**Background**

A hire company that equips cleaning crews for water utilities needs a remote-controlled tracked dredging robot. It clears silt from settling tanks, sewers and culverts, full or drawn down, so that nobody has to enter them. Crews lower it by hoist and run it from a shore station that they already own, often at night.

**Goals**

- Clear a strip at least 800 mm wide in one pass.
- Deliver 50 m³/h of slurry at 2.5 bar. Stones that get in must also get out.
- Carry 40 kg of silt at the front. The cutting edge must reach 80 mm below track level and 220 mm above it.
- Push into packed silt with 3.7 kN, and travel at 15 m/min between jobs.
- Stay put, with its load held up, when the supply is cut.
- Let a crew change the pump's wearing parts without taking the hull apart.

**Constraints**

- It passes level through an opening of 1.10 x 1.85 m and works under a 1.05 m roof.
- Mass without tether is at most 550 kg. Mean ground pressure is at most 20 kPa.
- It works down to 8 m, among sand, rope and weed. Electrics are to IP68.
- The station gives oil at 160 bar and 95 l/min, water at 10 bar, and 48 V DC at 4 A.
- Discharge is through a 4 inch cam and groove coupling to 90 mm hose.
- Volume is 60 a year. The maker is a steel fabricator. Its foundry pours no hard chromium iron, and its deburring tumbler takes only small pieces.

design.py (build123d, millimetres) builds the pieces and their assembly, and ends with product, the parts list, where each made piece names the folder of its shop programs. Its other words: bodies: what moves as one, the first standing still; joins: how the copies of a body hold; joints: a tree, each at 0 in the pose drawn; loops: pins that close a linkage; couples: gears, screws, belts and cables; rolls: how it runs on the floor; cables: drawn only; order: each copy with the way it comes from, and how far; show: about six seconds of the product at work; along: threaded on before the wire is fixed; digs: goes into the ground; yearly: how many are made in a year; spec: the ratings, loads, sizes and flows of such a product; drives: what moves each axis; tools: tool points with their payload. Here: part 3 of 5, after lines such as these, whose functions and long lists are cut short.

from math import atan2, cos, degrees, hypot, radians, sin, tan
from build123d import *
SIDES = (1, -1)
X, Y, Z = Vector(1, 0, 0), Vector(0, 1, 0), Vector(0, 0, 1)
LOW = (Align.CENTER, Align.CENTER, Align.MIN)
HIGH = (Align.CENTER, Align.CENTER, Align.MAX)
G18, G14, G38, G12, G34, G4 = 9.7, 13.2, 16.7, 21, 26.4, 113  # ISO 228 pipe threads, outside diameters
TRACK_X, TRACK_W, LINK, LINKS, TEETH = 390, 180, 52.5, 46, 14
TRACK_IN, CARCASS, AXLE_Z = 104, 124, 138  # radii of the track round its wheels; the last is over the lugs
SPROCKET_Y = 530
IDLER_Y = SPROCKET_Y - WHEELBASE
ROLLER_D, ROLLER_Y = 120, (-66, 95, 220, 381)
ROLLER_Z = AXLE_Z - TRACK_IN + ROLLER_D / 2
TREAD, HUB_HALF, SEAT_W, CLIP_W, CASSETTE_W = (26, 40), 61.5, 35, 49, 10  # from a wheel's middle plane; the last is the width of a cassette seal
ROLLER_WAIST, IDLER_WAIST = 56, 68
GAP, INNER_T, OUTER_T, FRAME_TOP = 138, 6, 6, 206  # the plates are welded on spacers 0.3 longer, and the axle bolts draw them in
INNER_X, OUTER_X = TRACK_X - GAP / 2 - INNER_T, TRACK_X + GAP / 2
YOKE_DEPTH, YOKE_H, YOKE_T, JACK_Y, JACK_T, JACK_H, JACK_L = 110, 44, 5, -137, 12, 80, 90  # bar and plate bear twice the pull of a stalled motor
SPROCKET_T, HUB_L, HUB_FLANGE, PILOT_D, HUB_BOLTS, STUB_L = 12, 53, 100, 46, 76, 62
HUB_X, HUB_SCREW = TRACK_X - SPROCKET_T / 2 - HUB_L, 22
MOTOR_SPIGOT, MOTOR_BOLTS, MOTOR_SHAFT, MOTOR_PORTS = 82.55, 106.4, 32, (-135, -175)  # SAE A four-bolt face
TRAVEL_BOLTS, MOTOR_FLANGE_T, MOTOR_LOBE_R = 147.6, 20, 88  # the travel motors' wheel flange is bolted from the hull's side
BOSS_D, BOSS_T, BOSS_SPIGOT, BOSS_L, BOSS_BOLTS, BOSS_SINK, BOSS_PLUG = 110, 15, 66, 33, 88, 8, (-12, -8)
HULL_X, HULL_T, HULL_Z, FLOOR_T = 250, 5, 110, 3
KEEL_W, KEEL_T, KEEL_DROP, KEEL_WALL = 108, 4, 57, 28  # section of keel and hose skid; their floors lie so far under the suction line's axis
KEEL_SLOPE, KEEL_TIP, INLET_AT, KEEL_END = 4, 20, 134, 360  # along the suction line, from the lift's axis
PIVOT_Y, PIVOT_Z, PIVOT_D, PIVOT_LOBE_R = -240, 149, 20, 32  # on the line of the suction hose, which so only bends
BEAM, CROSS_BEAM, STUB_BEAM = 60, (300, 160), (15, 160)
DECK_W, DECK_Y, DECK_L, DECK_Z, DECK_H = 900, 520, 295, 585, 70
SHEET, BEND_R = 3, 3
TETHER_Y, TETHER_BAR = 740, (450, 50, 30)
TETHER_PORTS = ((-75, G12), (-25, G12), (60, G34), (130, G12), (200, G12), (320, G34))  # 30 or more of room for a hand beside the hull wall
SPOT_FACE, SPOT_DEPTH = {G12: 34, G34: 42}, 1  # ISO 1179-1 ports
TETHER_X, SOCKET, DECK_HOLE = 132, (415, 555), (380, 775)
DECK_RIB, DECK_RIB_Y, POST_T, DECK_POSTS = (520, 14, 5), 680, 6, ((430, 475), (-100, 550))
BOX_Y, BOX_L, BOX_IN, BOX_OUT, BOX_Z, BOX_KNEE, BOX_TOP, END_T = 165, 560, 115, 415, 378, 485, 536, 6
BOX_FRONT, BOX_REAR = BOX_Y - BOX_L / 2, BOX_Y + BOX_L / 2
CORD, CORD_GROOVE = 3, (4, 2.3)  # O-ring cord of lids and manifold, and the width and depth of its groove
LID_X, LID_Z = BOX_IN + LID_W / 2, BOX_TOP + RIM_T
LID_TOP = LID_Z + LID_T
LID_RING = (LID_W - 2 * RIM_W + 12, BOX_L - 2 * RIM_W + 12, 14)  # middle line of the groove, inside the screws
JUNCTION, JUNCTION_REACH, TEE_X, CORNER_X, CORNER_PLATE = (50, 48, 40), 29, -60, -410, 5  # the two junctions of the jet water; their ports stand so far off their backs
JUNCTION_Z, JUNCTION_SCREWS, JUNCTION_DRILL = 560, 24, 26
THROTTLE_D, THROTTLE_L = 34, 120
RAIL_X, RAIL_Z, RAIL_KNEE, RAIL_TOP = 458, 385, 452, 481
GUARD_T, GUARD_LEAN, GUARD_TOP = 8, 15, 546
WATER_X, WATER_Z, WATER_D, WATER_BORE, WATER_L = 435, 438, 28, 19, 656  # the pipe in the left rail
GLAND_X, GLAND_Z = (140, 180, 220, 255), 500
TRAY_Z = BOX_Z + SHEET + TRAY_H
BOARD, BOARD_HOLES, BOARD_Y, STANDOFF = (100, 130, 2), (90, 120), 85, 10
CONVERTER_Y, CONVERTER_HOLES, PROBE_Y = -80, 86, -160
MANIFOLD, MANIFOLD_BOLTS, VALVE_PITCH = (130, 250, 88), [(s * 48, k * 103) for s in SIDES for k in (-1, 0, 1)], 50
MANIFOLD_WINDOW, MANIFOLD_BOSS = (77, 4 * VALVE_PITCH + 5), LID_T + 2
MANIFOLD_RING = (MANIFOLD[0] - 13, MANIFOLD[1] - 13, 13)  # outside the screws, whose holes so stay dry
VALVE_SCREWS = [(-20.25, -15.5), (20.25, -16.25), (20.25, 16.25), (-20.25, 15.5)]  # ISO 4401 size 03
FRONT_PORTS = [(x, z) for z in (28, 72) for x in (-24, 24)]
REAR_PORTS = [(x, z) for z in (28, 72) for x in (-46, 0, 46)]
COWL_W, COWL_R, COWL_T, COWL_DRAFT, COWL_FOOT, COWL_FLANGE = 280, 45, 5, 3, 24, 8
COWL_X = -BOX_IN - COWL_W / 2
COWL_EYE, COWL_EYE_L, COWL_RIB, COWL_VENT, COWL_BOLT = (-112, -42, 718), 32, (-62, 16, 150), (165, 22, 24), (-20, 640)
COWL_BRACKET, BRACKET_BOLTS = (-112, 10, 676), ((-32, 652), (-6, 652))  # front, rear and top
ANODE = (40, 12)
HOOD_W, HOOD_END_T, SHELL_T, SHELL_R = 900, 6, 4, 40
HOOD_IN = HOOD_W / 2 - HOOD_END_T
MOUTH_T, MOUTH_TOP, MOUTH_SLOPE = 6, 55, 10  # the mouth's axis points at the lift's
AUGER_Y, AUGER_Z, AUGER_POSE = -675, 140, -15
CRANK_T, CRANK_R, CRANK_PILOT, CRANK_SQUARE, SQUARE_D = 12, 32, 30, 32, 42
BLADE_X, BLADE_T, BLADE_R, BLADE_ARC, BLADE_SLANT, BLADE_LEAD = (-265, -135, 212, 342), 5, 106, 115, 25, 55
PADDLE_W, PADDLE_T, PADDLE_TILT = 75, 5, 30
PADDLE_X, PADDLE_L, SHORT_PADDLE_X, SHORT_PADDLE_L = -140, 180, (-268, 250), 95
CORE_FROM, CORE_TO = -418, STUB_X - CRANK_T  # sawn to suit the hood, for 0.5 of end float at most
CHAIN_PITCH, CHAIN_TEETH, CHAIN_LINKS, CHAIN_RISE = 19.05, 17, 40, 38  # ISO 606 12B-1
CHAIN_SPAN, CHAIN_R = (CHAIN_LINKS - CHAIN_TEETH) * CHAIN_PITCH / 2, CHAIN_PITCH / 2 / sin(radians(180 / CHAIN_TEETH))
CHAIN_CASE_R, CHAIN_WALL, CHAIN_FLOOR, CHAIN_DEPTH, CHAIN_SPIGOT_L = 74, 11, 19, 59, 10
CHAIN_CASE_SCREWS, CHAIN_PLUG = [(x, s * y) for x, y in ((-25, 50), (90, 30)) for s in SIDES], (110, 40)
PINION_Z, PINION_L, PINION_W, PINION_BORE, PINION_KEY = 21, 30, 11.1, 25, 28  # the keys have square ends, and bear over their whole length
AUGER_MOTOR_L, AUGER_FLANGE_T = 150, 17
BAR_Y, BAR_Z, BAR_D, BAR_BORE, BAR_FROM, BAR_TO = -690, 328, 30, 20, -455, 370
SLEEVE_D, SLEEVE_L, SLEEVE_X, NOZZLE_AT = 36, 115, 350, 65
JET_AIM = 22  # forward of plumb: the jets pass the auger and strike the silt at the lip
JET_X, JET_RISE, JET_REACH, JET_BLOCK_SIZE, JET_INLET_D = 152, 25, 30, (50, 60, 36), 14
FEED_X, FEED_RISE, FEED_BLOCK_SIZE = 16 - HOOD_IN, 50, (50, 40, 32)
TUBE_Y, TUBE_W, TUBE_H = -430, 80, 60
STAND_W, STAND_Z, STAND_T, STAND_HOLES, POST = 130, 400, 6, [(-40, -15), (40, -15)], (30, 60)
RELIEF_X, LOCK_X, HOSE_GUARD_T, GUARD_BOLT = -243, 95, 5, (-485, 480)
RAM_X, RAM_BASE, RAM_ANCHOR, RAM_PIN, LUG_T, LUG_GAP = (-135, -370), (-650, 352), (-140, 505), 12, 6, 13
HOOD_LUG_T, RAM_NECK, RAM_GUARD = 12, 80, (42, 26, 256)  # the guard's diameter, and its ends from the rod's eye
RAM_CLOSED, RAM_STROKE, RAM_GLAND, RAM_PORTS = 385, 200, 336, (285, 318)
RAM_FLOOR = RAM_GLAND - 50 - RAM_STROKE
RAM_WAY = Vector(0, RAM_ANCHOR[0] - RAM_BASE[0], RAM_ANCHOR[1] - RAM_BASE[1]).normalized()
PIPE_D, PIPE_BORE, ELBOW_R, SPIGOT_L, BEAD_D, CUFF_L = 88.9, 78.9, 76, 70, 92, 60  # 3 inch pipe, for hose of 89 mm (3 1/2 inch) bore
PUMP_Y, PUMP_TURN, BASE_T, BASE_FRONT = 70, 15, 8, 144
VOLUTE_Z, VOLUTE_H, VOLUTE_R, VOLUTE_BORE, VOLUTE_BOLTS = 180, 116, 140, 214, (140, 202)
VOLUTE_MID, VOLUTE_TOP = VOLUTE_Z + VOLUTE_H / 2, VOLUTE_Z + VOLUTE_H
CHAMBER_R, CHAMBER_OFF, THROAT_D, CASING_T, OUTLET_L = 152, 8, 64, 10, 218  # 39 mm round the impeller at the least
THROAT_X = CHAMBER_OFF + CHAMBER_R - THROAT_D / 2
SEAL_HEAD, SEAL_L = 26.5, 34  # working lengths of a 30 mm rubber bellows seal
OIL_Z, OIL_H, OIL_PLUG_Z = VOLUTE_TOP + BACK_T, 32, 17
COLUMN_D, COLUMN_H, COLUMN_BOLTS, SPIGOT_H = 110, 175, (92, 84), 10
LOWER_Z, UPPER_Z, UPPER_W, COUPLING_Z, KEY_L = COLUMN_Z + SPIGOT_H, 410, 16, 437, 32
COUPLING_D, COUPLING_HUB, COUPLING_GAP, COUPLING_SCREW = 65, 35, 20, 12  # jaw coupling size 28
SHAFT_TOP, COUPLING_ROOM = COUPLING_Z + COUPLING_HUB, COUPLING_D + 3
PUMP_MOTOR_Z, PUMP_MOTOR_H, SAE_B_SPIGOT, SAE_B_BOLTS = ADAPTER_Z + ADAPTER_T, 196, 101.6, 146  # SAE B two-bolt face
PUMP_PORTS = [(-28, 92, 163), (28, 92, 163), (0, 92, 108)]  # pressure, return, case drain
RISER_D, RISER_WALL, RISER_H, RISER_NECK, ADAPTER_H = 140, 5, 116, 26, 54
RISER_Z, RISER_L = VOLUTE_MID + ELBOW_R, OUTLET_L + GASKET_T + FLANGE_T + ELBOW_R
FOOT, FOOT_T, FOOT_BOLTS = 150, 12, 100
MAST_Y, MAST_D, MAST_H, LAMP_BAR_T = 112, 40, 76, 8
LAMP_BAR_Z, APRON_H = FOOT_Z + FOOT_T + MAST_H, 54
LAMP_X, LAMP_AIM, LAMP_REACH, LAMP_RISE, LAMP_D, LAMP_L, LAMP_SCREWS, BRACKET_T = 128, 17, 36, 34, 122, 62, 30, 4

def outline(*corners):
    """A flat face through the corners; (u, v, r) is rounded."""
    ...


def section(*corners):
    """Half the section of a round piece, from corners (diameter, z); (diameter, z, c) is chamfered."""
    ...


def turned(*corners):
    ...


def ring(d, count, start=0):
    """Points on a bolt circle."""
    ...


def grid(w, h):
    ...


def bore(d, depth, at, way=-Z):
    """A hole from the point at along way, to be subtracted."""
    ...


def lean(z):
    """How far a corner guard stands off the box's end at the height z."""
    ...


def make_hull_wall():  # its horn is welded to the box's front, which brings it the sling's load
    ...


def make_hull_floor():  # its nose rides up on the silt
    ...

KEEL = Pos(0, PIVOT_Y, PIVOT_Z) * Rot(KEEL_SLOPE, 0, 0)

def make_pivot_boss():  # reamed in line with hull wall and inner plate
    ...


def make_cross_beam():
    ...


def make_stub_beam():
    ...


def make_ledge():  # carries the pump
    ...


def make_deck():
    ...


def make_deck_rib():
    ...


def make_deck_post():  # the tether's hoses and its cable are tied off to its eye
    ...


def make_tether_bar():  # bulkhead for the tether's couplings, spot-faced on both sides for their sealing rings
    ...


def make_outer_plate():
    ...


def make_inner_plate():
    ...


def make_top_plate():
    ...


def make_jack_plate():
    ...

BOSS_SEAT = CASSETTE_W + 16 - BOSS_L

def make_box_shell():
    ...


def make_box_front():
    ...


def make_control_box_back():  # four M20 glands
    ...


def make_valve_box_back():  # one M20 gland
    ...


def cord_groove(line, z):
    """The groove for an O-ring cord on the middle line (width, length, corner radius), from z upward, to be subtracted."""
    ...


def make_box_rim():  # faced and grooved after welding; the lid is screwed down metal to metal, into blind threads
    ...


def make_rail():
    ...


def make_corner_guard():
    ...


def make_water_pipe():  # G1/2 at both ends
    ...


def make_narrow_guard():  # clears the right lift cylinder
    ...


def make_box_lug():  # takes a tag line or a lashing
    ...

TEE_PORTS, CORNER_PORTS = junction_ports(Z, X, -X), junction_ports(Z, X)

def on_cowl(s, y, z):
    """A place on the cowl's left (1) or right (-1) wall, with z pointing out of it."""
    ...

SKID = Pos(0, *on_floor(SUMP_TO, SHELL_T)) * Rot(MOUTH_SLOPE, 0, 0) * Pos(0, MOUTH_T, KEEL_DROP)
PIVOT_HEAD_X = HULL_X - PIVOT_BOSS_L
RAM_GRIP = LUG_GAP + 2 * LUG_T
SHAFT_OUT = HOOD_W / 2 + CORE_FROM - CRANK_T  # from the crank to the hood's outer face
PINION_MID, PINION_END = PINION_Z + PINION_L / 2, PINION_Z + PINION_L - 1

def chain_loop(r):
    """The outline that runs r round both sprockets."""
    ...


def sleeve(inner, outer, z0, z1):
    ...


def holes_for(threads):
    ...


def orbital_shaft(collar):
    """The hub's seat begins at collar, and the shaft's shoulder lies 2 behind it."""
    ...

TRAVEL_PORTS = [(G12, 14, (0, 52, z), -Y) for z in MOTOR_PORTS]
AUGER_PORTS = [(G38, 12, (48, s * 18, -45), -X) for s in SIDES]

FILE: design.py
def make_travel_motor():
    with BuildPart() as case:
        for z, length, w, r in ((0, MOTOR_FLANGE_T, 130, 12), (-110, 90, 104, 30)):
            with BuildSketch(Plane.XY.offset(z)):
                RectangleRounded(w, w, r)
            extrude(amount=-length)
        Cylinder(44, 110, align=HIGH)
        Cylinder(MOTOR_SPIGOT / 2, INNER_T, align=LOW)
        add([bore(40.1, 41, (0, 0, INNER_T)), *[bore(11, MOTOR_FLANGE_T, (*p, 0)) for p in ring(TRAVEL_BOLTS, 4, 45)], *holes_for(TRAVEL_PORTS)], mode=Mode.SUBTRACT)
    return case.part


def make_travel_motor_shaft():
    return orbital_shaft(HUB_X - INNER_X)


def make_auger_motor():
    with BuildPart() as case:
        with BuildSketch():
            RectangleRounded(100, 100, 24)
        extrude(amount=-AUGER_FLANGE_T)
        revolve(section((0, 8), (MOTOR_SPIGOT, 8, 1), (MOTOR_SPIGOT, 0), (88, 0), (88, -92), (90, -92), (90, -AUGER_MOTOR_L, 4), (0, -AUGER_MOTOR_L)), Axis.Z)
        with Locations((24, 0, -48)):
            Box(48, 58, 40)
        add([bore(32.1, 38, (0, 0, 8)), *[bore(11, AUGER_FLANGE_T, (*p, 0)) for p in ring(MOTOR_BOLTS, 4, 45)], *holes_for(AUGER_PORTS)], mode=Mode.SUBTRACT)
    return case.part


AUGER_MOTOR_TAP = [(8, 16, (0, 0, PINION_END), -Z)]


def make_auger_motor_shaft():
    with BuildPart() as shaft:
        revolve(section((0, -29.9), (32, -29.9), (32, PINION_Z), (24.98, PINION_Z), (24.98, PINION_END, 1), (0, PINION_END)), Axis.Z)
        with BuildSketch(Plane.YZ.offset(8.5)):
            with Locations((0, PINION_MID)):
                Rectangle(7.98, PINION_KEY)
        extrude(amount=7)
        add(holes_for(AUGER_MOTOR_TAP), mode=Mode.SUBTRACT)
    return shaft.part


CHAIN_ROLLER, CHAIN_PLATE = 12.07, (16, 4)


def make_chain_sprocket():  # its hub is at z = 0
    with BuildPart() as sprocket:
        with BuildSketch(Plane.XY.offset(PINION_L - PINION_W)):
            Circle(CHAIN_R + 4)
            with PolarLocations(CHAIN_R + 4, CHAIN_TEETH):
                SlotCenterToCenter(8, CHAIN_ROLLER + 0.3, mode=Mode.SUBTRACT)
        extrude(amount=PINION_W)
        Cylinder(35, PINION_L, align=LOW)
        Cylinder(PINION_BORE / 2, PINION_L, align=LOW, mode=Mode.SUBTRACT)
        Box(15.8, 8, PINION_L, align=(Align.MIN, Align.CENTER, Align.MIN), mode=Mode.SUBTRACT)
    return sprocket.part


def make_roller_chain():
    (h, t), inner = CHAIN_PLATE, PINION_W + 0.6
    with BuildPart() as chain:
        for r, z, w, mode in ((CHAIN_R + h / 2, -inner / 2 - t, inner + 2 * t, Mode.ADD), (CHAIN_R - h / 2, -inner / 2 - t, inner + 2 * t, Mode.SUBTRACT), (CHAIN_R + 4.05, -inner / 2, inner, Mode.SUBTRACT)):
            extrude(Plane.XY.offset(z) * chain_loop(r), w, mode=mode)
        add([bore(CHAIN_ROLLER, inner, (CHAIN_SPAN / 2 + k * CHAIN_PITCH, s * CHAIN_R, inner / 2)) for k in range(-3, 4) for s in SIDES])
    return chain.part


MOTOR_TOP = [(8, 16, (*p, PUMP_MOTOR_H), -Z) for p in grid(FOOT_BOLTS, FOOT_BOLTS)]
MOTOR_FOOT = [(12, 24, (*p, 0), Z) for p in ring(SAE_B_BOLTS, 2)]
MOTOR_OIL = [(d, 16, p, -Y) for d, p in zip((G34, G34, G12), PUMP_PORTS)]
BANJOS, PIPE_TURNS = ((92, 175), (90, 43)), (-85, -125, 35)
MOTOR_FLUSH = [(10, 12, Vector(r, 0, z).rotate(Axis.Z, turn), -X.rotate(Axis.Z, turn)) for turn in PIPE_TURNS for r, z in BANJOS]


def make_pump_motor():
    with BuildPart() as case:
        revolve(section((35.1, -9.5), (SAE_B_SPIGOT - 0.05, -9.5), (SAE_B_SPIGOT - 0.05, 0), (180, 0), (180, 12, 2), (172, 12), (172, 18), (180, 18, 2), (180, 63), (156, 133), (156, 154),
                        (184, 154, 3), (184, PUMP_MOTOR_H, 3), (0, PUMP_MOTOR_H), (0, 60), (35.1, 60)), Axis.Z)
        with Locations((0, 72, 136)):
            Box(100, 40, 100)
        plug = Rot(0, 0, -14) * Plane((0, -88, 98), X, -Y).location  # closes the second drain port
        add(plug * turned((0, -10), (22, -10), (22, 0, 1), (0, 0)))
        add(plug * Pos(0, 0, -5) * hexagon(8, 5), mode=Mode.SUBTRACT)
        add(holes_for(MOTOR_FOOT + MOTOR_TOP + MOTOR_OIL + MOTOR_FLUSH), mode=Mode.SUBTRACT)
    return case.part


def make_banjo_pipe():  # flushes the motor's bearings
    with BuildPart() as pipe:
        add([bore(d, length, (r, 0, z), way) for r, z in BANJOS for d, length, way in ((18, 104 - r, X), (10, 10, -X))])
        add(bore(8, BANJOS[0][1] - BANJOS[1][1], (99, 0, BANJOS[0][1])))
    return pipe.part


def make_pump_motor_shaft():
    with BuildPart() as shaft:
        revolve(section((0, -52), (24.98, -52, 1), (24.98, -14.5), (35, -14.5), (35, 59), (0, 59)), Axis.Z)
        with BuildSketch(Plane.YZ.offset(8.5)):
            with Locations((0, -33)):
                SlotOverall(32, 7.98, rotation=90)
        extrude(amount=7)
    return shaft.part


def jaws(count, start, z0, z1):
    """The claws of a jaw coupling, 30 degrees wide."""
    with BuildPart() as claw:
        revolve(section((36, z0), (COUPLING_D, z0), (COUPLING_D, z1), (36, z1)), Axis.Z, 30)
    return [Rot(0, 0, start - 15 + k * 360 / count) * claw.part for k in range(count)]


COUPLING_TAP = [(6, COUPLING_D / 2 - 11, (0, COUPLING_D / 2, COUPLING_SCREW), -Y)]


def make_shaft_coupling():  # one hub of the jaw coupling
    with BuildPart() as hub:
        add([sleeve(25, COUPLING_D, 0, COUPLING_HUB), *jaws(4, 22.5, COUPLING_HUB, COUPLING_HUB + COUPLING_GAP - 2.5)])
        Box(15.8, 8, COUPLING_HUB, align=(Align.MIN, Align.CENTER, Align.MIN), mode=Mode.SUBTRACT)
        add(holes_for(COUPLING_TAP), mode=Mode.SUBTRACT)
    return hub.part


def make_coupling_spider():
    with BuildPart() as spider:
        add(sleeve(30, COUPLING_D - 1, 0, COUPLING_GAP))
        add(jaws(8, 22.5, 0, COUPLING_GAP), mode=Mode.SUBTRACT)
    return spider.part


RAM_OIL = [(G14, 11, (0, -32, z), Y) for z in RAM_PORTS]


def make_cylinder_eye():  # a fork on a slim neck
    with BuildPart() as fork:
        extrude(Plane.YZ * outline((-11, -11, 10), (11, -11, 10), (11, 32, 6), (-11, 32, 6)), RAM_GRIP / 2, both=True)
        revolve(section((0, 30), (20, 30), (20, 42), (17, 44), (17, RAM_NECK - 14), (24, RAM_NECK - 12), (24, RAM_NECK), (0, RAM_NECK)), Axis.Z)
        Box(LUG_GAP, 24, 48, mode=Mode.SUBTRACT)
        Cylinder(RAM_PIN / 2 + 0.05, RAM_GRIP, rotation=(0, 90, 0), mode=Mode.SUBTRACT)
    return fork.part


def make_cylinder_barrel():
    with BuildPart() as barrel:
        revolve(section((0, RAM_NECK), (35, RAM_NECK, 3), (35, RAM_GLAND, 2), (16.1, RAM_GLAND), (16.1, RAM_GLAND - 30), (25, RAM_GLAND - 30), (25, RAM_FLOOR), (0, RAM_FLOOR)), Axis.Z)
        add([bore(22, 18, at, way) for _, _, at, way in RAM_OIL])
        add(bore(8, RAM_PORTS[0] - RAM_FLOOR - 6, (0, -20, RAM_PORTS[0] - 6)))  # leads oil to the base
        add(holes_for(RAM_OIL), mode=Mode.SUBTRACT)
    return barrel.part


def make_cylinder_rod():
    tail, head = RAM_FLOOR - RAM_CLOSED, -RAM_GUARD[1]
    with BuildPart() as rod:
        revolve(section((0, tail), (24.9, tail), (24.9, tail + 20), (16, tail + 20), (16, head), (22, head), (22, head + 5), (12, head + 6), (12, -8), (0, -8)), Axis.Z)
        Cylinder(15, LUG_GAP - 1, rotation=(0, 90, 0))
        Cylinder(RAM_PIN / 2 + 0.05, LUG_GAP, rotation=(0, 90, 0), mode=Mode.SUBTRACT)
    return rod.part


def make_rod_guard():  # slides over the barrel and keeps silt off the rod; it is open below, where the ports pass
    d, head, tail = RAM_GUARD
    with BuildPart() as guard:
        revolve(section((16, -head), (d, -head, 3), (d, -tail), (d - 4, -tail), (d - 4, -head - 6), (16, -head - 6)), Axis.Z)
        with Locations((0, -d / 2, -head - 6)):
            Box(25, 18, tail, align=HIGH, mode=Mode.SUBTRACT)
    return guard.part


RELIEF_H, RELIEF_COVER = 112, (22, 32, 8)  # the cover's middle and its thickness
RELIEF_PORTS = [(G38, 12, (-34, 48, RELIEF_H), -Z), *[(G38, 12, (-18, 85, z), -Y) for z in (24, 60)]]
RELIEF_INLET = [(G38, 12, (0, 0, RELIEF_COVER[2]), -Z)]
RELIEF_PLUG, RELIEF_MOUTH = [(22, 12, (56, 28, 40), -X)], [(36, 20, (*RELIEF_COVER[:2], RELIEF_H), -Z)]


def make_auger_valve():  # cross-port relief valve and filter bowl in one casting
    with BuildPart() as valve:
        extrude(outline((-44, -129, 43), (44, -129, 43), (46, -62, 30), (62, -32, 30), (62, 85, 24), (-62, 85, 24), (-62, -32, 30), (-46, -62, 30)), RELIEF_H)
        fillet(valve.edges().group_by(Axis.Z)[-1], 13)
        ribs = [(d, z + dz) for z in range(2, 80, 13) for d, dz in ((91, 0), (94, 2), (94, 9), (91, 11))]
        add(Pos(0, -85, 0) * turned((0, -38), (20, -38), (20, -27), (98, -27, 3), (98, -19, 2), (91, -19), *ribs, (0, ribs[-1][1])))
        extrude(Plane.YZ.offset(-98) * outline((-74, 48, 14), (-15, 48, 14), (-12, 86, 10), (-40, 88, 8), (-40, 108, 8), (-16, 108, 5), (-16, 130, 12), (-74, 130, 24)), 40)  # lifting hook
        extrude(Plane.YZ.offset(-60) * outline((-70, 52, 10), (-20, 52, 10), (-20, 84, 10), (-70, 84, 10)), 20)
        extrude(Plane.YZ.offset(56) * outline((-8, 0), (64, 0), (52, 68, 22), (4, 68, 22)), 8, mode=Mode.SUBTRACT)
        add(Plane((24, 80, 76), z_dir=Y) * turned((0, 0), (34, 0), (34, 27), (40, 27, 2), (40, 75, 4), (0, 75)))  # cap over the relief spring
        plug = Plane((62, -6, 84), z_dir=X).location  # closes the gauge port
        add(plug * turned((0, -2), (18, -2), (18, 2, 1), (0, 2)))
        add(plug * Pos(0, 0, -2) * hexagon(8, 5), mode=Mode.SUBTRACT)
        add([bore(d, depth, (*p, 135)) for p in STAND_HOLES for d, depth in ((6.6, 135), (11, 51))], mode=Mode.SUBTRACT)
        add(holes_for(RELIEF_PORTS + RELIEF_PLUG + RELIEF_MOUTH), mode=Mode.SUBTRACT)
    return valve.part


def make_auger_valve_cover():
    with BuildPart() as cover:
        revolve(section((0, -18), (36, -18), (36, 0), (68, 0), (68, 4, 1.5), (44, 4), (42, RELIEF_COVER[2]), (0, RELIEF_COVER[2])), Axis.Z)
        add(holes_for(RELIEF_INLET), mode=Mode.SUBTRACT)
    return cover.part


THROTTLE_PORT = [(G12, 14, (0, 0, THROTTLE_L), -Z)]


def make_water_throttle():  # set by turning its sleeve
    with BuildPart() as valve:
        revolve(section((12, -12), (G12, -12), (G12, 0), (26, 0), (26, 16), (THROTTLE_D, 16, 3), (THROTTLE_D, THROTTLE_L - 16, 3), (26, THROTTLE_L - 16), (26, THROTTLE_L), (12, THROTTLE_L)), Axis.Z)
        add([Pos(0, 0, z) * hexagon(27, 12, 24) for z in (0, THROTTLE_L - 12)])
        add(holes_for(THROTTLE_PORT), mode=Mode.SUBTRACT)
    return valve.part


Y_BRANCHES = [Pos(0, 0, 6) * Rot(0, angle, 0) * Pos(0, 0, 50) for angle in (0, 40)]
Y_PORTS = [(G12, 14, tuple(p.position), -p.z_axis.direction) for p in Y_BRANCHES]


def make_y_fitting():
    with BuildPart() as fitting:
        add([stud(G12, 12), hexagon(27, 10)])
        add([p * turned((0, -46), (d, -46), (d, -20), (28, -17), (28, 0, 1), (0, 0)) for p, d in zip(Y_BRANCHES, (22, 19))])
        add([bore(12, 68, (0, 0, -12), Z), Y_BRANCHES[1] * bore(10, 48, (0, 0, 0)), *holes_for(Y_PORTS)], mode=Mode.SUBTRACT)
    return fitting.part


def make_anode():
    return turned((9, 0), (ANODE[0], 0), (ANODE[0] - 4, ANODE[1]), (9, ANODE[1]))


LOCK_OUT = [(G14, 11, (x, 3, z), -Y) for x in (-56, -82) for z in (62, 24)]
LOCK_IN = [(G38, 12, (70, -18, 84), -Z), (G38, 12, (-14, 3, 45), -Y)]
CARTRIDGE_THREAD, CARTRIDGE_L = 12, 34
LOCK_CAVITIES = [(20, CARTRIDGE_THREAD, (-95, -30, z), X) for z in (18, 54)]


def cavities(threads):
    """The stepped bores for screw-in cartridge valves, to be subtracted."""
    return holes_for(threads) + [bore(d - 3, CARTRIDGE_L + 2, at, way) for d, _, at, way in threads]


def cartridge(d, flats, height):
    """A screw-in valve, with a sealed cap over its setting screw."""
    with BuildPart() as valve:
        revolve(section((0, -CARTRIDGE_L), (d - 3.05, -CARTRIDGE_L, 1), (d - 3.05, 1 - CARTRIDGE_THREAD), (d, 1 - CARTRIDGE_THREAD), (d, 0), (d - 4, 0), (d - 4, height, 2), (0, height)), Axis.Z)
        add(hexagon(flats, 10))
    return valve.part


def make_counterbalance_cartridge():
    return cartridge(20, 22, 24)


def make_flow_regulator():
    return cartridge(22, 27, 36)


def make_lift_valve():  # body of the double counterbalance valve
    with BuildPart() as valve:
        with Locations((0, -30, 0)):
            Box(190, 66, 84, align=LOW)
        with Locations((100, -30, -28)):
            Box(56, 66, 92, align=LOW)
        fillet(valve.edges().filter_by(Axis.Y).group_by(Axis.Z)[-1], 6)
        with Locations((0, -63, 0)):
            Box(3, 4, 84, align=LOW, mode=Mode.SUBTRACT)
        add(Pos(0, -50, 84) * hexagon(14, 6))  # closes the pilot drilling
        add([*[bore(6.6, 84, (*p, 84)) for p in STAND_HOLES], *holes_for(LOCK_OUT + LOCK_IN), *cavities(LOCK_CAVITIES)], mode=Mode.SUBTRACT)
    return valve.part


STATIONS = [(k - 1.5) * VALVE_PITCH for k in range(4)]
MANIFOLD_FRONT = [(G38, 12, (x, -MANIFOLD[1] / 2, z), Y) for x, z in FRONT_PORTS]
MANIFOLD_REAR = [(G12, 14, (x, MANIFOLD[1] / 2, z), -Y) for x, z in REAR_PORTS]
MANIFOLD_CAVITY = [(22, CARTRIDGE_THREAD, (0, STATIONS[0], MANIFOLD[2]), -Z)]  # in the feed of the lift's station
MANIFOLD_TAPS = [(6, 13, (*p, 0), Z) for p in MANIFOLD_BOLTS] + [(5, 12, (u, y - v, -MANIFOLD_BOSS), Z) for y in STATIONS for u, v in VALVE_SCREWS]


def make_manifold():
    with BuildPart() as block:
        Box(*MANIFOLD, align=LOW)
        with BuildSketch():
            RectangleRounded(*[size - 1 for size in MANIFOLD_WINDOW], 8)
        extrude(amount=-MANIFOLD_BOSS)
        add([cord_groove(MANIFOLD_RING, 0), *holes_for(MANIFOLD_FRONT + MANIFOLD_REAR + MANIFOLD_TAPS), *cavities(MANIFOLD_CAVITY)], mode=Mode.SUBTRACT)
    return block.part


def cord_ring(w, l, r):
    with BuildPart() as cord:
        line = outline(*[(a * w / 2, b * l / 2, r) for a, b in ((1, 1), (-1, 1), (-1, -1), (1, -1))]).outer_wire()
        with BuildSketch(Plane(line @ 0, z_dir=line % 0)):
            Circle(CORD / 2)
        sweep(path=line)
    return cord.part


def make_lid_gasket():
    return cord_ring(*LID_RING)


def make_manifold_gasket():
    return cord_ring(*MANIFOLD_RING)


def make_solenoid_valve():
    with BuildPart() as valve:
        Box(66, 46, 48, align=LOW)
        Box(28, 44, 76, align=LOW)
        with Locations((0, 0, 25)):
            Cylinder(21, 176, rotation=(0, 90, 0))
            Cylinder(13, 196, rotation=(0, 90, 0))
        add([bore(d, depth, (*p, 48)) for p in VALVE_SCREWS for d, depth in ((5.3, 48), (9.5, 26))], mode=Mode.SUBTRACT)
    return valve.part


def flanged_box(w, l, h):
    with BuildPart() as box:
        Box(w, l, h, align=LOW)
        Box(CONVERTER_HOLES + 14, 20, 4, align=LOW)
        add([bore(3.5, 4, (s * CONVERTER_HOLES / 2, 0, 4)) for s in SIDES], mode=Mode.SUBTRACT)
    return box.part


def make_converter():
    return flanged_box(72, 74, 32)


def make_terminal_strip():
    return flanged_box(72, 30, 20)


def make_leak_probe():
    with BuildPart() as probe:
        with Locations((0, -12, 0)):
            Box(24, 44, 4, align=LOW)
        with Locations((0, -36, -7)):
            Box(24, 8, 34)
        add(bore(3.5, 4, (0, 0, 4)), mode=Mode.SUBTRACT)
    return probe.part


def elbow():
    """A short-radius weld elbow: in along +z at the origin, out along +x."""
    with BuildPart() as bend:
        with BuildSketch():
            Circle(PIPE_D / 2)
            Circle(PIPE_BORE / 2, mode=Mode.SUBTRACT)
        revolve(axis=Axis((ELBOW_R, 0, 0), Y), revolution_arc=90)
    return bend.part


def make_pipe_elbow():
    return elbow()


def make_hose_cuff():
    return turned((PIPE_D, 0), (103, 0), (103, 12), (107, 12), (107, 32), (103, 32), (103, CUFF_L), (PIPE_D, CUFF_L))

def make_cam_adapter():
    with BuildPart() as adapter:
        revolve(section((G4, 0), (124, 0), (124, ADAPTER_H), (119.5, ADAPTER_H), (119.5, 70), (112, 76), (119.5, 82), (119.5, 104), (96, 104), (96, RISER_NECK + 2), (G4, RISER_NECK + 2)), Axis.Z)
        with BuildSketch():
            RegularPolygon(63, 8, major_radius=False)
            Circle(60, mode=Mode.SUBTRACT)
        extrude(amount=26)
    return adapter.part


def make_cam_coupler():
    with BuildPart() as coupler:
        revolve(section((120, 72), (135, 72, 2), (135, 116), (139, 116, 1.5), (139, 134, 5), (104, 144), (92, 150), (92, 217), (96, 219), (96, 225), (90, 227), (90, 278, 2), (79, 278), (79, 122), (96, 104), (120, 104)), Axis.Z)
        with Locations(*[(a * 74, b * 11, 90) for a in SIDES for b in SIDES]):
            Box(22, 6, 30)
        with Locations((0, 0, 146)):
            with PolarLocations(45, 6):  # ribs of the hose tail
                Box(6, 5, 72, align=LOW)
        with Locations((0, 0, 96)):
            with PolarLocations(66.5, 4, 45):  # rivet heads
                Cylinder(4, 6, rotation=(0, 90, 0))
        with Locations(*[(a * 77, 0, 96) for a in SIDES]):  # pins of the levers
            Cylinder(4, 33, rotation=(90, 0, 0))
        with PolarLocations(0, 2):
            add(Pos(14, 0, 10) * cam_lever())
    return coupler.part


def cam_lever():
    with BuildPart() as lever:
        extrude(Plane.XZ * outline((50, 88, 4), (72, 92, 5), (70, 50), (68, 4, 4), (59, 4, 4), (58, 55), (42.3, 66.4), (46.5, 73.1)), 8, both=True)
        with Locations(Pos(64, 0, -6) * Rot(0, 90, 0)):
            Torus(17, 2)
    return lever.part


LAMP_TAPS = [(5, 10, (s * LAMP_SCREWS / 2, 0, 0), Z) for s in SIDES]


def make_lamp_housing():
    with BuildPart() as housing:
        with BuildSketch(Plane.XZ):
            add(outline((0, 0), (LAMP_D / 2 - 2, 0, 32), (LAMP_D / 2 - 2, LAMP_L), (50, LAMP_L), (50, 30), (0, 30)))
        revolve(axis=Axis.Z)
        add(bore(12, 12, (0, 21, 1)))
        add(holes_for(LAMP_TAPS), mode=Mode.SUBTRACT)
    return housing.part


def make_lamp_reflector():
    with BuildPart() as reflector:
        add(bore(100, LAMP_L - 34, (0, 0, 30), Z))
        with Locations(*[(*p, LAMP_L - 4) for p in [(0, 0), *ring(56, 6)]]):
            Cone(4, 13, 14, align=HIGH, mode=Mode.SUBTRACT)
    return reflector.part


def make_lamp_glass():
    return turned((0, LAMP_L - 4), (100, LAMP_L - 4), (100, LAMP_L - 1), (0, LAMP_L - 1))


def make_lamp_bezel():
    return turned((92, LAMP_L), (LAMP_D, LAMP_L), (LAMP_D, LAMP_L + 10, 3), (94, LAMP_L + 10))


# Hose fittings: thread, its length, hexagon, ferrule, length above the port, hose
SMALL, HOOD, MEDIUM, LARGE = (G14, 10, 19, 17, 42, 12), (G38, 11, 22, 21, 50, 16), (G12, 12, 27, 25, 58, 19), (G34, 13, 32, 32, 68, 25)
# Bent fittings: the corners of their pipes, from the port, whose axis is z
ELBOW_RUNS, LONG_ELBOW_RUNS, WATER_ELBOW_RUNS = [((0, 0, rise), (reach, 0, rise)) for rise, reach in ((38, 55), (50, 100), (42, 62))]
STANDPIPE_RUNS = ((0, 0, 44), (-64, -50, 28), (-64, -98, 98))


def hose_end(thread, depth, flats, ferrule, length, hose):
    neck, crimp = 0.7 * ferrule, length - 1.3 * ferrule
    with BuildPart() as end:
        revolve(section((hose / 2, -depth), (thread, -depth), (thread, 8), (neck, 8), (neck, crimp), (ferrule, crimp, 2), (ferrule, length, 1), (hose / 2, length)), Axis.Z)
        with BuildSketch():
            RegularPolygon(flats / 2, 6, major_radius=False)
            Circle(hose / 4, mode=Mode.SUBTRACT)
        extrude(amount=0.55 * flats)
    return end.part


def make_small_hose_end():
    return hose_end(*SMALL)


def make_hose_end():
    return hose_end(*MEDIUM)


def make_large_hose_end():
    return hose_end(*LARGE)


def make_hood_hose_end():
    return hose_end(*HOOD)


def tip(runs):
    """Where the hose leaves a bent fitting, along z."""
    return Plane(runs[-1], z_dir=Vector(runs[-1]) - Vector(runs[-2])).location


def bent_end(size, runs):
    thread, depth, flats, ferrule, _, hose = size
    with BuildPart() as end:
        with BuildLine():
            FilletPolyline((0, 0, 0), *runs, radius=24)
        with BuildSketch():
            Circle(0.35 * ferrule)
        sweep()
        add([stud(thread, depth), hexagon(flats, 0.55 * flats), tip(runs) * turned((0, -1.3 * ferrule), (ferrule, -1.3 * ferrule, 2), (ferrule, 0, 1), (0, 0))])
    return end.part


def make_elbow_hose_end():
    return bent_end(HOOD, ELBOW_RUNS)


def make_long_elbow():
    return bent_end(HOOD, LONG_ELBOW_RUNS)


def make_water_elbow():
    return bent_end(MEDIUM, WATER_ELBOW_RUNS)


def make_standpipe():
    return bent_end(MEDIUM, STANDPIPE_RUNS)


def make_kink_guard():  # grips the ferrule, whose end is at z = 0
    return turned((HOOD[3] - 0.6, -8), (26, -8, 1), (26, 12), (22, 48), (HOOD[5] + 1, 48), (HOOD[5] + 1, 0), (HOOD[3] - 0.6, 0))


def make_tether_coupling():
    return turned((11, -12), (G12, -12), (G12, 0), (30, 0), (30, 24, 2), (21, 24), (21, 44, 2), (11, 44))


def make_large_tether_coupling():
    return turned((15, -13), (G34, -13), (G34, 0), (36, 0), (36, 28, 2), (27, 28), (27, 52, 2), (15, 52))


def make_return_coupling():
    return turned((11, -12), (G12, -12), (G12, 0), (33, 0), (33, 26), (38, 26, 2), (38, 68, 2), (25, 68), (25, 50), (11, 50))


def make_large_return_coupling():
    return turned((15, -13), (G34, -13), (G34, 0), (41, 0), (41, 30), (48, 30, 2), (48, 84, 2), (30, 84), (30, 60), (15, 60))


def make_drain_coupling():
    return turned((8, -12), (G12, -12), (G12, 0), (28, 0), (28, 20, 2), (16, 20), (16, 38, 2), (8, 38))


def make_water_coupling():
    with BuildPart() as coupling:
        revolve(section((14, -12), (G12, -12), (G12, 0), (28, 0), (28, 12), (39, 16), (39, 24), (14, 24)), Axis.Z)
        for s in SIDES:  # claws
            extrude(Plane.YZ * outline(*[(s * y, z) for y, z in ((17, 16), (26, 16), (26, 36), (17, 36), (17, 31), (20, 31), (20, 24), (17, 24))]), 7, both=True)
    return coupling.part


def make_tether_socket():
    return turned((0, -24), (25, -24), (25, 0), (46, 0), (46, 10, 2), (38, 10), (38, 18), (44, 18, 1), (44, 40, 2), (0, 40))


def make_cable_gland():
    with BuildPart() as gland:
        revolve(section((12, -12), (20, -12), (20, 8), (25, 8), (25, 28, 4), (12, 28)), Axis.Z)
        with BuildSketch():
            RegularPolygon(12, 6, major_radius=False)
            Circle(6, mode=Mode.SUBTRACT)
        extrude(amount=4)
    return gland.part


def make_screw_plug():
    with BuildPart() as plug:
        revolve(section((0, -12), (22, -12), (22, 0), (27, 0), (27, 4, 1), (0, 4)), Axis.Z)
        with BuildSketch(Plane.XY.offset(4)):
            RegularPolygon(5, 6, major_radius=False)
        extrude(amount=-7, mode=Mode.SUBTRACT)
    return plug.part


def make_jet_nozzle():
    return turned((3, -7), (8, -7), (8, 0), (14, 0), (14, 9), (9, 18), (3, 18))


def make_air_valve():
    with BuildPart() as valve:
        revolve(section((6, -7), (G14, -7), (G14, 0), (15, 0), (15, 22, 2), (4, 22), (4, 14), (0, 14), (0, 6), (6, 6)), Axis.Z)
        add(hexagon(17, 7, 12))
    return valve.part


def make_grease_nipple():
    with BuildPart() as nipple:
        revolve(section((0, -5.5), (G18, -5.5), (G18, 3), (4.6, 5), (4.6, 7), (6.5, 8.5), (6.5, 9.5), (4, 12), (0, 12)), Axis.Z)
        add(hexagon(11, 3))
    return nipple.part


def make_eye_bolt():  # DIN 580 M12
    with BuildPart() as eye:
        revolve(section((0, -20), (12, -20), (12, 0), (30, 0), (30, 5), (18, 12), (0, 12)), Axis.Z)
        with Locations(Pos(0, 0, 30) * Rot(90, 0, 0)):
            Torus(21, 6)
    return eye.part


def make_standoff():
    with BuildPart() as standoff:
        with BuildSketch():
            RegularPolygon(2.75, 6, major_radius=False)
        extrude(amount=STANDOFF)
        add(bore(3, 6, (0, 0, 0)))
        add(bore(3, 7, (0, 0, STANDOFF)), mode=Mode.SUBTRACT)
    return standoff.part


def make_key():
    with BuildPart() as key:
        with BuildSketch(Plane.YZ.offset(8.5)):
            SlotOverall(KEY_L, 8, rotation=90)
        extrude(amount=7)
    return key.part


def make_auger_key():  # DIN 6885 form B; it lies between the spacer and the end washer
    with BuildPart() as key:
        with BuildSketch(Plane.YZ.offset(8.5)):
            Rectangle(8, PINION_KEY)
        extrude(amount=7)
    return key.part


def make_seal_head():
    return sleeve(29.92, 44, 0, SEAL_HEAD)


def make_seal_seat():
    return sleeve(31.5, 40, SEAL_HEAD, SEAL_L - 1.5)


def make_seal_cup():
    return turned((40, SEAL_HEAD + 1), (45.08, SEAL_HEAD + 1), (45.08, SEAL_L), (36, SEAL_L), (36, SEAL_L - 1.5), (40, SEAL_L - 1.5))


def o_ring(inner, cord, _):
    with BuildPart() as torus:
        Torus((inner + cord) / 2, cord / 2)
    return torus.part


def make_oil_seal():  # DIN 3760 type A; the air side is at z = 7
    return turned((52.2, 0), (52.2, 7), (33, 7), (34, 5), (30, 2), (34, 0.5), (37, 0.5), (37, 4.5), (48, 4.5), (48, 0))


def cassette(d, outer):
    """A cassette seal and its sleeve. The water is at +z: it passes the gap round the sleeve's flange, and presses the lips on."""
    w = CASSETTE_W
    seal = turned((outer + 0.2, 0), (outer + 0.2, w), (outer - 2, w), (outer - 2, 3), (d + 13, 3), (d + 16, w - 0.4), (d + 14, w - 0.4), (d + 10, 3.5), (d + 6, 7), (d + 1.6, 7), (d + 1.6, 6), (d + 6, 2), (d + 5, 0))
    return seal, turned((d - 0.09, 0), (d + 3, 0), (d + 3, w - 1), (outer - 3, w - 1), (outer - 3, w), (d - 0.09, w))


def circlip(inner, width, t, gap=3):
    with BuildPart() as clip:
        add(sleeve(inner, inner + 2 * width, 0, t))
        with Locations((inner / 2, 0, 0)):
            Box(4 * width, gap, t, align=LOW, mode=Mode.SUBTRACT)
    return clip.part


def bearing(d, outer, w):
    """Inner and outer ring."""
    race = d + 0.32 * (outer - d)
    return sleeve(d, race, 0, w), sleeve(race + 0.6, outer, 0, w)


def hexagon(flats, h, hole=0):
    with BuildPart() as head:
        with BuildSketch():
            RegularPolygon(flats / 2, 6, major_radius=False)
            if hole:
                Circle(hole / 2, mode=Mode.SUBTRACT)
        extrude(amount=h)
    return head.part


def lock_nut(d):
    """ISO 7040, with a nylon ring."""
    flats, h, top = {8: (13, 6.8, 9.2), 12: (18, 10.8, 14.4)}[d]
    with BuildPart() as nut:
        add(hexagon(flats, h, d))
        add(turned((d, h), (0.94 * flats, h), (0.8 * flats, top), (d, top)))
    return nut.part


def hex_bolt(d, length):
    flats, h = {8: (13, 5.3), 10: (16, 6.4)}[d]
    with BuildPart() as bolt:
        add(hexagon(flats, h))
        add(stud(d, length))
    return bolt.part


def stud(d, length):
    return turned((0, -length), (d, -length, 0.6), (d, 0), (0, 0))


def set_screw(d, length):
    with BuildPart() as screw:
        add(stud(d, length))
        add(Pos(0, 0, -0.39 * length) * hexagon(d / 2, length), mode=Mode.SUBTRACT)
    return screw.part


def socket_screw(d, length, button=False):
    head, h, key = {3: (5.7, 1.65, 2), 5: (9.5, 2.75, 3), 6: (10.5, 3.3, 4)}[d] if button else {5: (8.5, 5, 4), 6: (10, 6, 5), 8: (13, 8, 6), 10: (16, 10, 8), 12: (18, 12, 10)}[d]
    top = [(head, 0.2 * h), (0.8 * head, 0.7 * h), (0.5 * head, h)] if button else [(head, h, 0.1 * d)]
    with BuildPart() as screw:
        revolve(section((0, -length), (d, -length, 0.1 * d), (d, 0), (head, 0), *top, (0, h)), Axis.Z)
        add(Pos(0, 0, 0.45 * h) * hexagon(key, h), mode=Mode.SUBTRACT)
    return screw.part


def sunk_screw(length):
    """ISO 10642 M8; z = 0 is the top of its head."""
    with BuildPart() as screw:
        revolve(section((0, -length), (8, -length, 0.8), (8, -4.96), (17.92, 0), (0, 0)), Axis.Z)
        add(Pos(0, 0, -3) * hexagon(5, 4), mode=Mode.SUBTRACT)
    return screw.part


# ---------------------------------------------------------------- places


def side(x):
    """For a plate whose outline is (y, z), with its -x face at x."""
    return Plane.YZ.offset(x).location


def both_sides(x, t):
    return [side(x), side(-x - t)]


def outward(s, x, y, z):
    """On side s, with z pointing away from the robot's middle and y up."""
    return Plane((s * x, y, z), s * Y, s * X).location


def facing(at, way):
    return Plane(at, z_dir=way).location


def ports(place, threads):
    """Where the fittings or screws of a unit's tapped holes sit."""
    return [place * facing(at, -way) for _, _, at, way in threads]


def up(z):
    return Pos(0, 0, z)


def at_each(places, points, z=0, flip=False):
    return [place * Pos(*p, z) * Rot(180 * flip, 0, 0) for place in places for p in points]


FLIP = Rot(180, 0, 0)
BOXES = [Pos(0, BOX_Y, 0) * Rot(0, 0, turn) for turn in (0, 180)]
LIDS = [Pos(s * LID_X, BOX_Y, 0) for s in SIDES]
ENDS = {(s, e): Plane((0, BOX_Y + e * (BOX_L / 2 - END_T * (s != e)), 0), s * X, -s * Y).location for s in SIDES for e in SIDES}
GUARDS = {(s, e): Pos(0, BOX_Y + e * (BOX_L / 2 + lean(RAIL_Z)), RAIL_Z) * Rot(e * GUARD_LEAN, 0, 0) * Plane((0, e * GUARD_T * (s == e), 0), s * X, -s * Y).location for s in SIDES for e in SIDES}
TRAYS = [lid * up(TRAY_Z) for lid in LIDS]
BOARD_AT = TRAYS[0] * Pos(0, BOARD_Y, STANDOFF)
UNITS = [tray * Pos(0, CONVERTER_Y, 0) for tray in TRAYS]
PROBES = [tray * Pos(0, PROBE_Y, 0) for tray in TRAYS]
MANIFOLD_AT = LIDS[1] * up(LID_TOP)
VALVES = [MANIFOLD_AT * Pos(0, y, -MANIFOLD_BOSS) * FLIP for y in STATIONS]
GLANDS = [facing((x, BOX_REAR, GLAND_Z), Y) for x in (*GLAND_X, -GLAND_X[0])]
TETHER = [Pos(x, TETHER_Y, DECK_Z - SHEET - SPOT_DEPTH) for x, _ in TETHER_PORTS]
UNDER_DECK = [port * up(2 * SPOT_DEPTH - TETHER_BAR[2]) * FLIP for port in TETHER]
TETHER_MEDIUM, TETHER_LARGE = [[p for p, (_, d) in zip(TETHER, TETHER_PORTS) if d == size] for size in (G12, G34)]
COWL = Pos(COWL_X, 0, 0)
EYE, BRACKET_AT = COWL * Pos(COWL_EYE), COWL * on_cowl(-1, 0, COWL_BRACKET[2])
TIE_BOLTS = [COWL * on_cowl(-1, *p) * up(SHEET) for p in BRACKET_BOLTS]
ANODE_BOLTS = [COWL * on_cowl(1, *COWL_BOLT), facing((HOSE_GUARD_T - HOOD_IN, *GUARD_BOLT), X)]
TIE_NUTS = [bolt * up(-SHEET - COWL_T) * FLIP for bolt in TIE_BOLTS] + [bolt * up(-COWL_T - ANODE[1]) * FLIP for bolt in ANODE_BOLTS]
JUNCTIONS = [Pos(TEE_X, BOX_FRONT, JUNCTION_Z), Pos(CORNER_X, BOX_FRONT - CORNER_PLATE, JUNCTION_Z)]
AT_TEE, AT_CORNER = ports(JUNCTIONS[0], TEE_PORTS), ports(JUNCTIONS[1], CORNER_PORTS)
WATER = facing((WATER_X, BOX_Y, WATER_Z), -Y)
WATER_OUT, WATER_IN = [WATER * end * up(WATER_L / 2) for end in (Pos(), FLIP)]

WHEEL_NAMES = [f"{hand} {wheel}" for hand in ("left", "right") for wheel in ("idler", "roller 1", "roller 2", "roller 3", "roller 4")]
WHEELS = [outward(s, TRACK_X, y, z) for s in SIDES for y, z in ((IDLER_Y, AXLE_Z), *[(y, ROLLER_Z) for y in ROLLER_Y])]
IDLERS, ROLLERS = WHEELS[::5], WHEELS[1:5] + WHEELS[6:]
WHEEL_ENDS = [wheel * end for wheel in WHEELS for end in (Pos(), FLIP)]
WHEEL_PLUGS = [wheel * facing((0, 0.5 - (ROLLER_WAIST if k % 5 else IDLER_WAIST) / 2, 0), -Y) for k, wheel in enumerate(WHEELS)]
YOKES = [Plane((s * TRACK_X, IDLER_Y + YOKE_DEPTH, AXLE_Z), X, Y).location for s in SIDES]
JACKS = [Plane((s * TRACK_X, JACK_Y, AXLE_Z), -X, Y).location for s in SIDES]
MOTORS = [outward(s, INNER_X, SPROCKET_Y, AXLE_Z) for s in SIDES]
SPROCKETS = [outward(s, TRACK_X, SPROCKET_Y, AXLE_Z) for s in SIDES]
PIVOTS = [outward(s, 0, PIVOT_Y, PIVOT_Z) for s in SIDES]
PIVOT_HEADS = [pivot * up(PIVOT_HEAD_X) * FLIP for pivot in PIVOTS]

AUGER_AXIS = outward(1, 0, AUGER_Y, AUGER_Z)
AUGER = AUGER_AXIS * Rot(0, 0, AUGER_POSE)
CHAIN_CASE = Plane((-HOOD_W / 2, AUGER_Y, AUGER_Z), Y.rotate(Axis.X, CHAIN_RISE), -X).location
AUGER_MOTOR, AUGER_SHAFT = CHAIN_CASE * Pos(CHAIN_SPAN, 0, 0), AUGER * up(CORE_FROM - CRANK_T) * FLIP
PINIONS = [AUGER_SHAFT * up(SHAFT_OUT), AUGER_MOTOR]
CRANK_CAP = AUGER * up(CORE_FROM)
HUBS = [outward(s, HUB_X, SPROCKET_Y, AXLE_Z) * Rot(0, 0, 90 - 90 * s) for s in SIDES]
HUB_SCREWS = [hub * facing((27, 0, HUB_SCREW), X) for hub in HUBS]
STUBS = [place * up(SPROCKET_T / 2) for place in SPROCKETS]
BOSSES = [outward(s, OUTER_X + OUTER_T, SPROCKET_Y, AXLE_Z) for s in SIDES] + [AUGER_AXIS * up(HOOD_W / 2)]
JOURNALS = BOSSES + [CHAIN_CASE * up(BOSS_L - CHAIN_SPIGOT_L)]
# Blades of opposite hands push the silt to the middle as the auger's top runs back
BLADES = [AUGER * up(x) * Rot(0, 0, BLADE_LEAD) * Rot(BLADE_SLANT * (1 if x < 0 else -1), 0, 0) for x in BLADE_X]
GUSSET_X = [x + dx for x, length in ((PADDLE_X, PADDLE_L), *[(x, SHORT_PADDLE_L) for x in SHORT_PADDLE_X]) for dx in (4, length - 4 - PADDLE_T)]
MOUTH, INLET, KEEL_BACK = [line * Plane((0, along, 0), -X, Y).location for line, along in ((SKID, -MOUTH_T), (KEEL, INLET_AT), (KEEL, KEEL_END - KEEL_T))]
BAR = outward(1, 0, BAR_Y, BAR_Z)
JET_BLOCK, FEED_BLOCK, FLUSH_SLEEVE = [BAR * up(x) * Rot(0, 0, turn) for x, turn in ((JET_X, JET_RISE), (FEED_X, FEED_RISE), (SLEEVE_X, -JET_AIM))]
Y_FITTING, STANDPIPE = [block * Plane((JET_REACH, 0, 0), Z, X).location * Rot(0, 0, turn) for block, turn in ((JET_BLOCK, -20), (FEED_BLOCK, 0))]
NOZZLE = FLUSH_SLEEVE * facing((0, -SLEEVE_D / 2, NOZZLE_AT), -Y)
STANDS = [Pos(x, TUBE_Y, STAND_Z) for x in (RELIEF_X, LOCK_X)]
RELIEF_LID = STANDS[0] * Pos(*RELIEF_COVER[:2], RELIEF_H)
RAMS = [Plane((x, *RAM_BASE), -X, RAM_WAY).location for x in RAM_X]
RAM_PINS = [outward(1, x + RAM_GRIP / 2, *at) for at in (RAM_BASE, RAM_ANCHOR) for x in RAM_X]
LUG_X = [x + dx for x in RAM_X for dx in (LUG_GAP / 2, -LUG_GAP / 2 - LUG_T)]

PUMP_AXIS = Pos(0, PUMP_Y, 0)
PUMP = PUMP_AXIS * Rot(0, 0, PUMP_TURN)
OUTLET = PUMP * Plane((THROAT_X, -OUTLET_L, VOLUTE_MID), Z, -Y).location
RISER = Pos((PUMP * Pos(THROAT_X, -RISER_L, RISER_Z)).position)
CAM = RISER * up(RISER_H) * Rot(0, 0, -30)
SPIGOTS = [INLET * FLIP, MOUTH * up(MOUTH_T)]
CUFFS = [place * up(SPIGOT_L + 10 - CUFF_L) for place in SPIGOTS]
PUMP_MOTOR = PUMP_AXIS * up(PUMP_MOTOR_Z)
COUPLING_HUBS = [PUMP_AXIS * up(COUPLING_Z), PUMP_AXIS * up(SHAFT_TOP + COUPLING_GAP + COUPLING_HUB) * FLIP]
COUPLING_SCREWS = [hub * facing((0, 22.5, COUPLING_SCREW), Y) for hub in COUPLING_HUBS]
OIL_PLUGS = WHEEL_PLUGS + [boss * Pos(*BOSS_PLUG, BOSS_T) for boss in BOSSES] + [PUMP_AXIS * facing((0, s * (COLUMN_D / 2 - 0.5), OIL_Z + OIL_PLUG_Z), s * Y) for s in SIDES]
OIL_PLUGS += [CHAIN_CASE * facing((CHAIN_PLUG[0], -CHAIN_CASE_R, CHAIN_PLUG[1]), -Y)]
LAMP_FEET = [Pos(s * LAMP_X, MAST_Y, LAMP_BAR_Z + LAMP_BAR_T) * Rot(0, 0, LAMP_AIM) for s in SIDES]
LAMPS = [foot * Pos(0, -LAMP_REACH, LAMP_RISE) * Rot(90, 0, 0) for foot in LAMP_FEET]

# Ports that take a hose end
AT_MANIFOLD = ports(MANIFOLD_AT, MANIFOLD_FRONT + MANIFOLD_REAR)
AT_TRAVEL = [p for motor in MOTORS for p in ports(motor, TRAVEL_PORTS)]
AT_PUMP = ports(PUMP_MOTOR, MOTOR_OIL)
AT_RELIEF, AT_LOCK_OUT, AT_LOCK_IN = ports(STANDS[0], RELIEF_PORTS), ports(STANDS[1], LOCK_OUT), ports(STANDS[1], LOCK_IN)
AT_JET, AT_AUGER, AT_THROTTLE = ports(Y_FITTING, Y_PORTS), ports(AUGER_MOTOR, AUGER_PORTS), ports(AT_CORNER[1], THROTTLE_PORT)
AT_RAMS = [p for ram in RAMS for p in ports(ram, RAM_OIL)]
ELBOW, LONG_ELBOW, *WATER_ELBOWS = [Pos(port.position) * Rot(0, 0, turn) for port, turn in ((AT_LOCK_IN[0], 180), (RELIEF_LID * up(RELIEF_COVER[2]), 8), (AT_TEE[0], 0), (AT_CORNER[0], -90))]
KINK_GUARD = LONG_ELBOW * tip(LONG_ELBOW_RUNS)
LOOSE_ENDS = AT_JET + AT_TRAVEL + TETHER_MEDIUM + AT_PUMP[2:] + [WATER_OUT]
JUNCTION_ENDS, HOOD_ENDS = AT_TEE[1:] + AT_THROTTLE, AT_RELIEF + AT_AUGER + AT_LOCK_IN[1:]

if __name__ == "__main__":
    def at(places, piece):
        return [place * piece for place in places]

    wheel_inner, wheel_outer = bearing(20, 47, 14)
    boss_inner, boss_outer = bearing(25, 52, 15)
    thrust_inner, thrust_outer = bearing(35, 72, 27)
    top_inner, top_outer = bearing(30, 62, UPPER_W)
    wheel_seal, wheel_sleeve = cassette(20, 47)
    boss_seal, boss_sleeve = cassette(32, 52)
    boss_seats = [place * up(BOSS_SEAT - 15) for place in JOURNALS]
    wheel_mouths, boss_mouths = [end * up(HUB_HALF - CASSETTE_W) for end in WHEEL_ENDS], [place * up(CASSETTE_W - BOSS_L) * FLIP for place in JOURNALS]

    assembly = Compound(children=[
        *at(both_sides(HULL_X, HULL_T), make_hull_wall()),  # Hull wall
        make_hull_floor(),  # Hull floor
        *at([pivot * up(HULL_X) * FLIP for pivot in PIVOTS], make_pivot_boss()),  # Pivot boss
        side(-OUTER_X) * Pos(*CROSS_BEAM) * make_cross_beam(),  # Cross beam
        *at([outward(s, HULL_X + HULL_T, *STUB_BEAM) for s in SIDES], make_stub_beam()),  # Stub beam
        *at([Plane((s * HULL_X, PUMP_Y, VOLUTE_Z - BASE_T), -s * X, -s * Y).location for s in SIDES], make_ledge()),  # Ledge
        *at(both_sides(INNER_X, INNER_T), make_inner_plate()),  # Inner plate
        *at(both_sides(OUTER_X, OUTER_T), make_outer_plate()),  # Outer plate
        *at([Pos(s * TRACK_X, 0, FRAME_TOP) for s in SIDES], make_top_plate()),  # Top plate
        *at(JACKS, make_jack_plate()),  # Jack plate
        Pos(0, DECK_Y, DECK_Z) * make_deck(),  # Deck
        Plane((0, DECK_RIB_Y, DECK_Z), X, -Y).location * make_deck_rib(),  # Deck rib
        *at([side(x) * Pos(DECK_Y, z) for x, z in DECK_POSTS], make_deck_post()),  # Deck post
        Pos(TETHER_X, TETHER_Y, DECK_Z - SHEET) * make_tether_bar(),  # Tether bar
        *at(BOXES, make_box_shell()),  # Box shell
        *at([ENDS[s, -1] for s in SIDES], make_box_front()),  # Box front
        ENDS[1, 1] * make_control_box_back(),  # Control box back
        ENDS[-1, 1] * make_valve_box_back(),  # Valve box back
        *at([lid * up(BOX_TOP) for lid in LIDS], make_box_rim()),  # Box rim
        *at(BOXES, make_rail()),  # Rail
        *at([GUARDS[1, -1], GUARDS[1, 1], GUARDS[-1, 1]], make_corner_guard()),  # Corner guard
        GUARDS[-1, -1] * make_narrow_guard(),  # Narrow guard
        WATER * make_water_pipe(),  # Water pipe
        *at([box * Pos(0, -s * (BOX_L / 2 - 48), 0) for s, box in zip(SIDES, BOXES)], make_box_lug()),  # Box lug
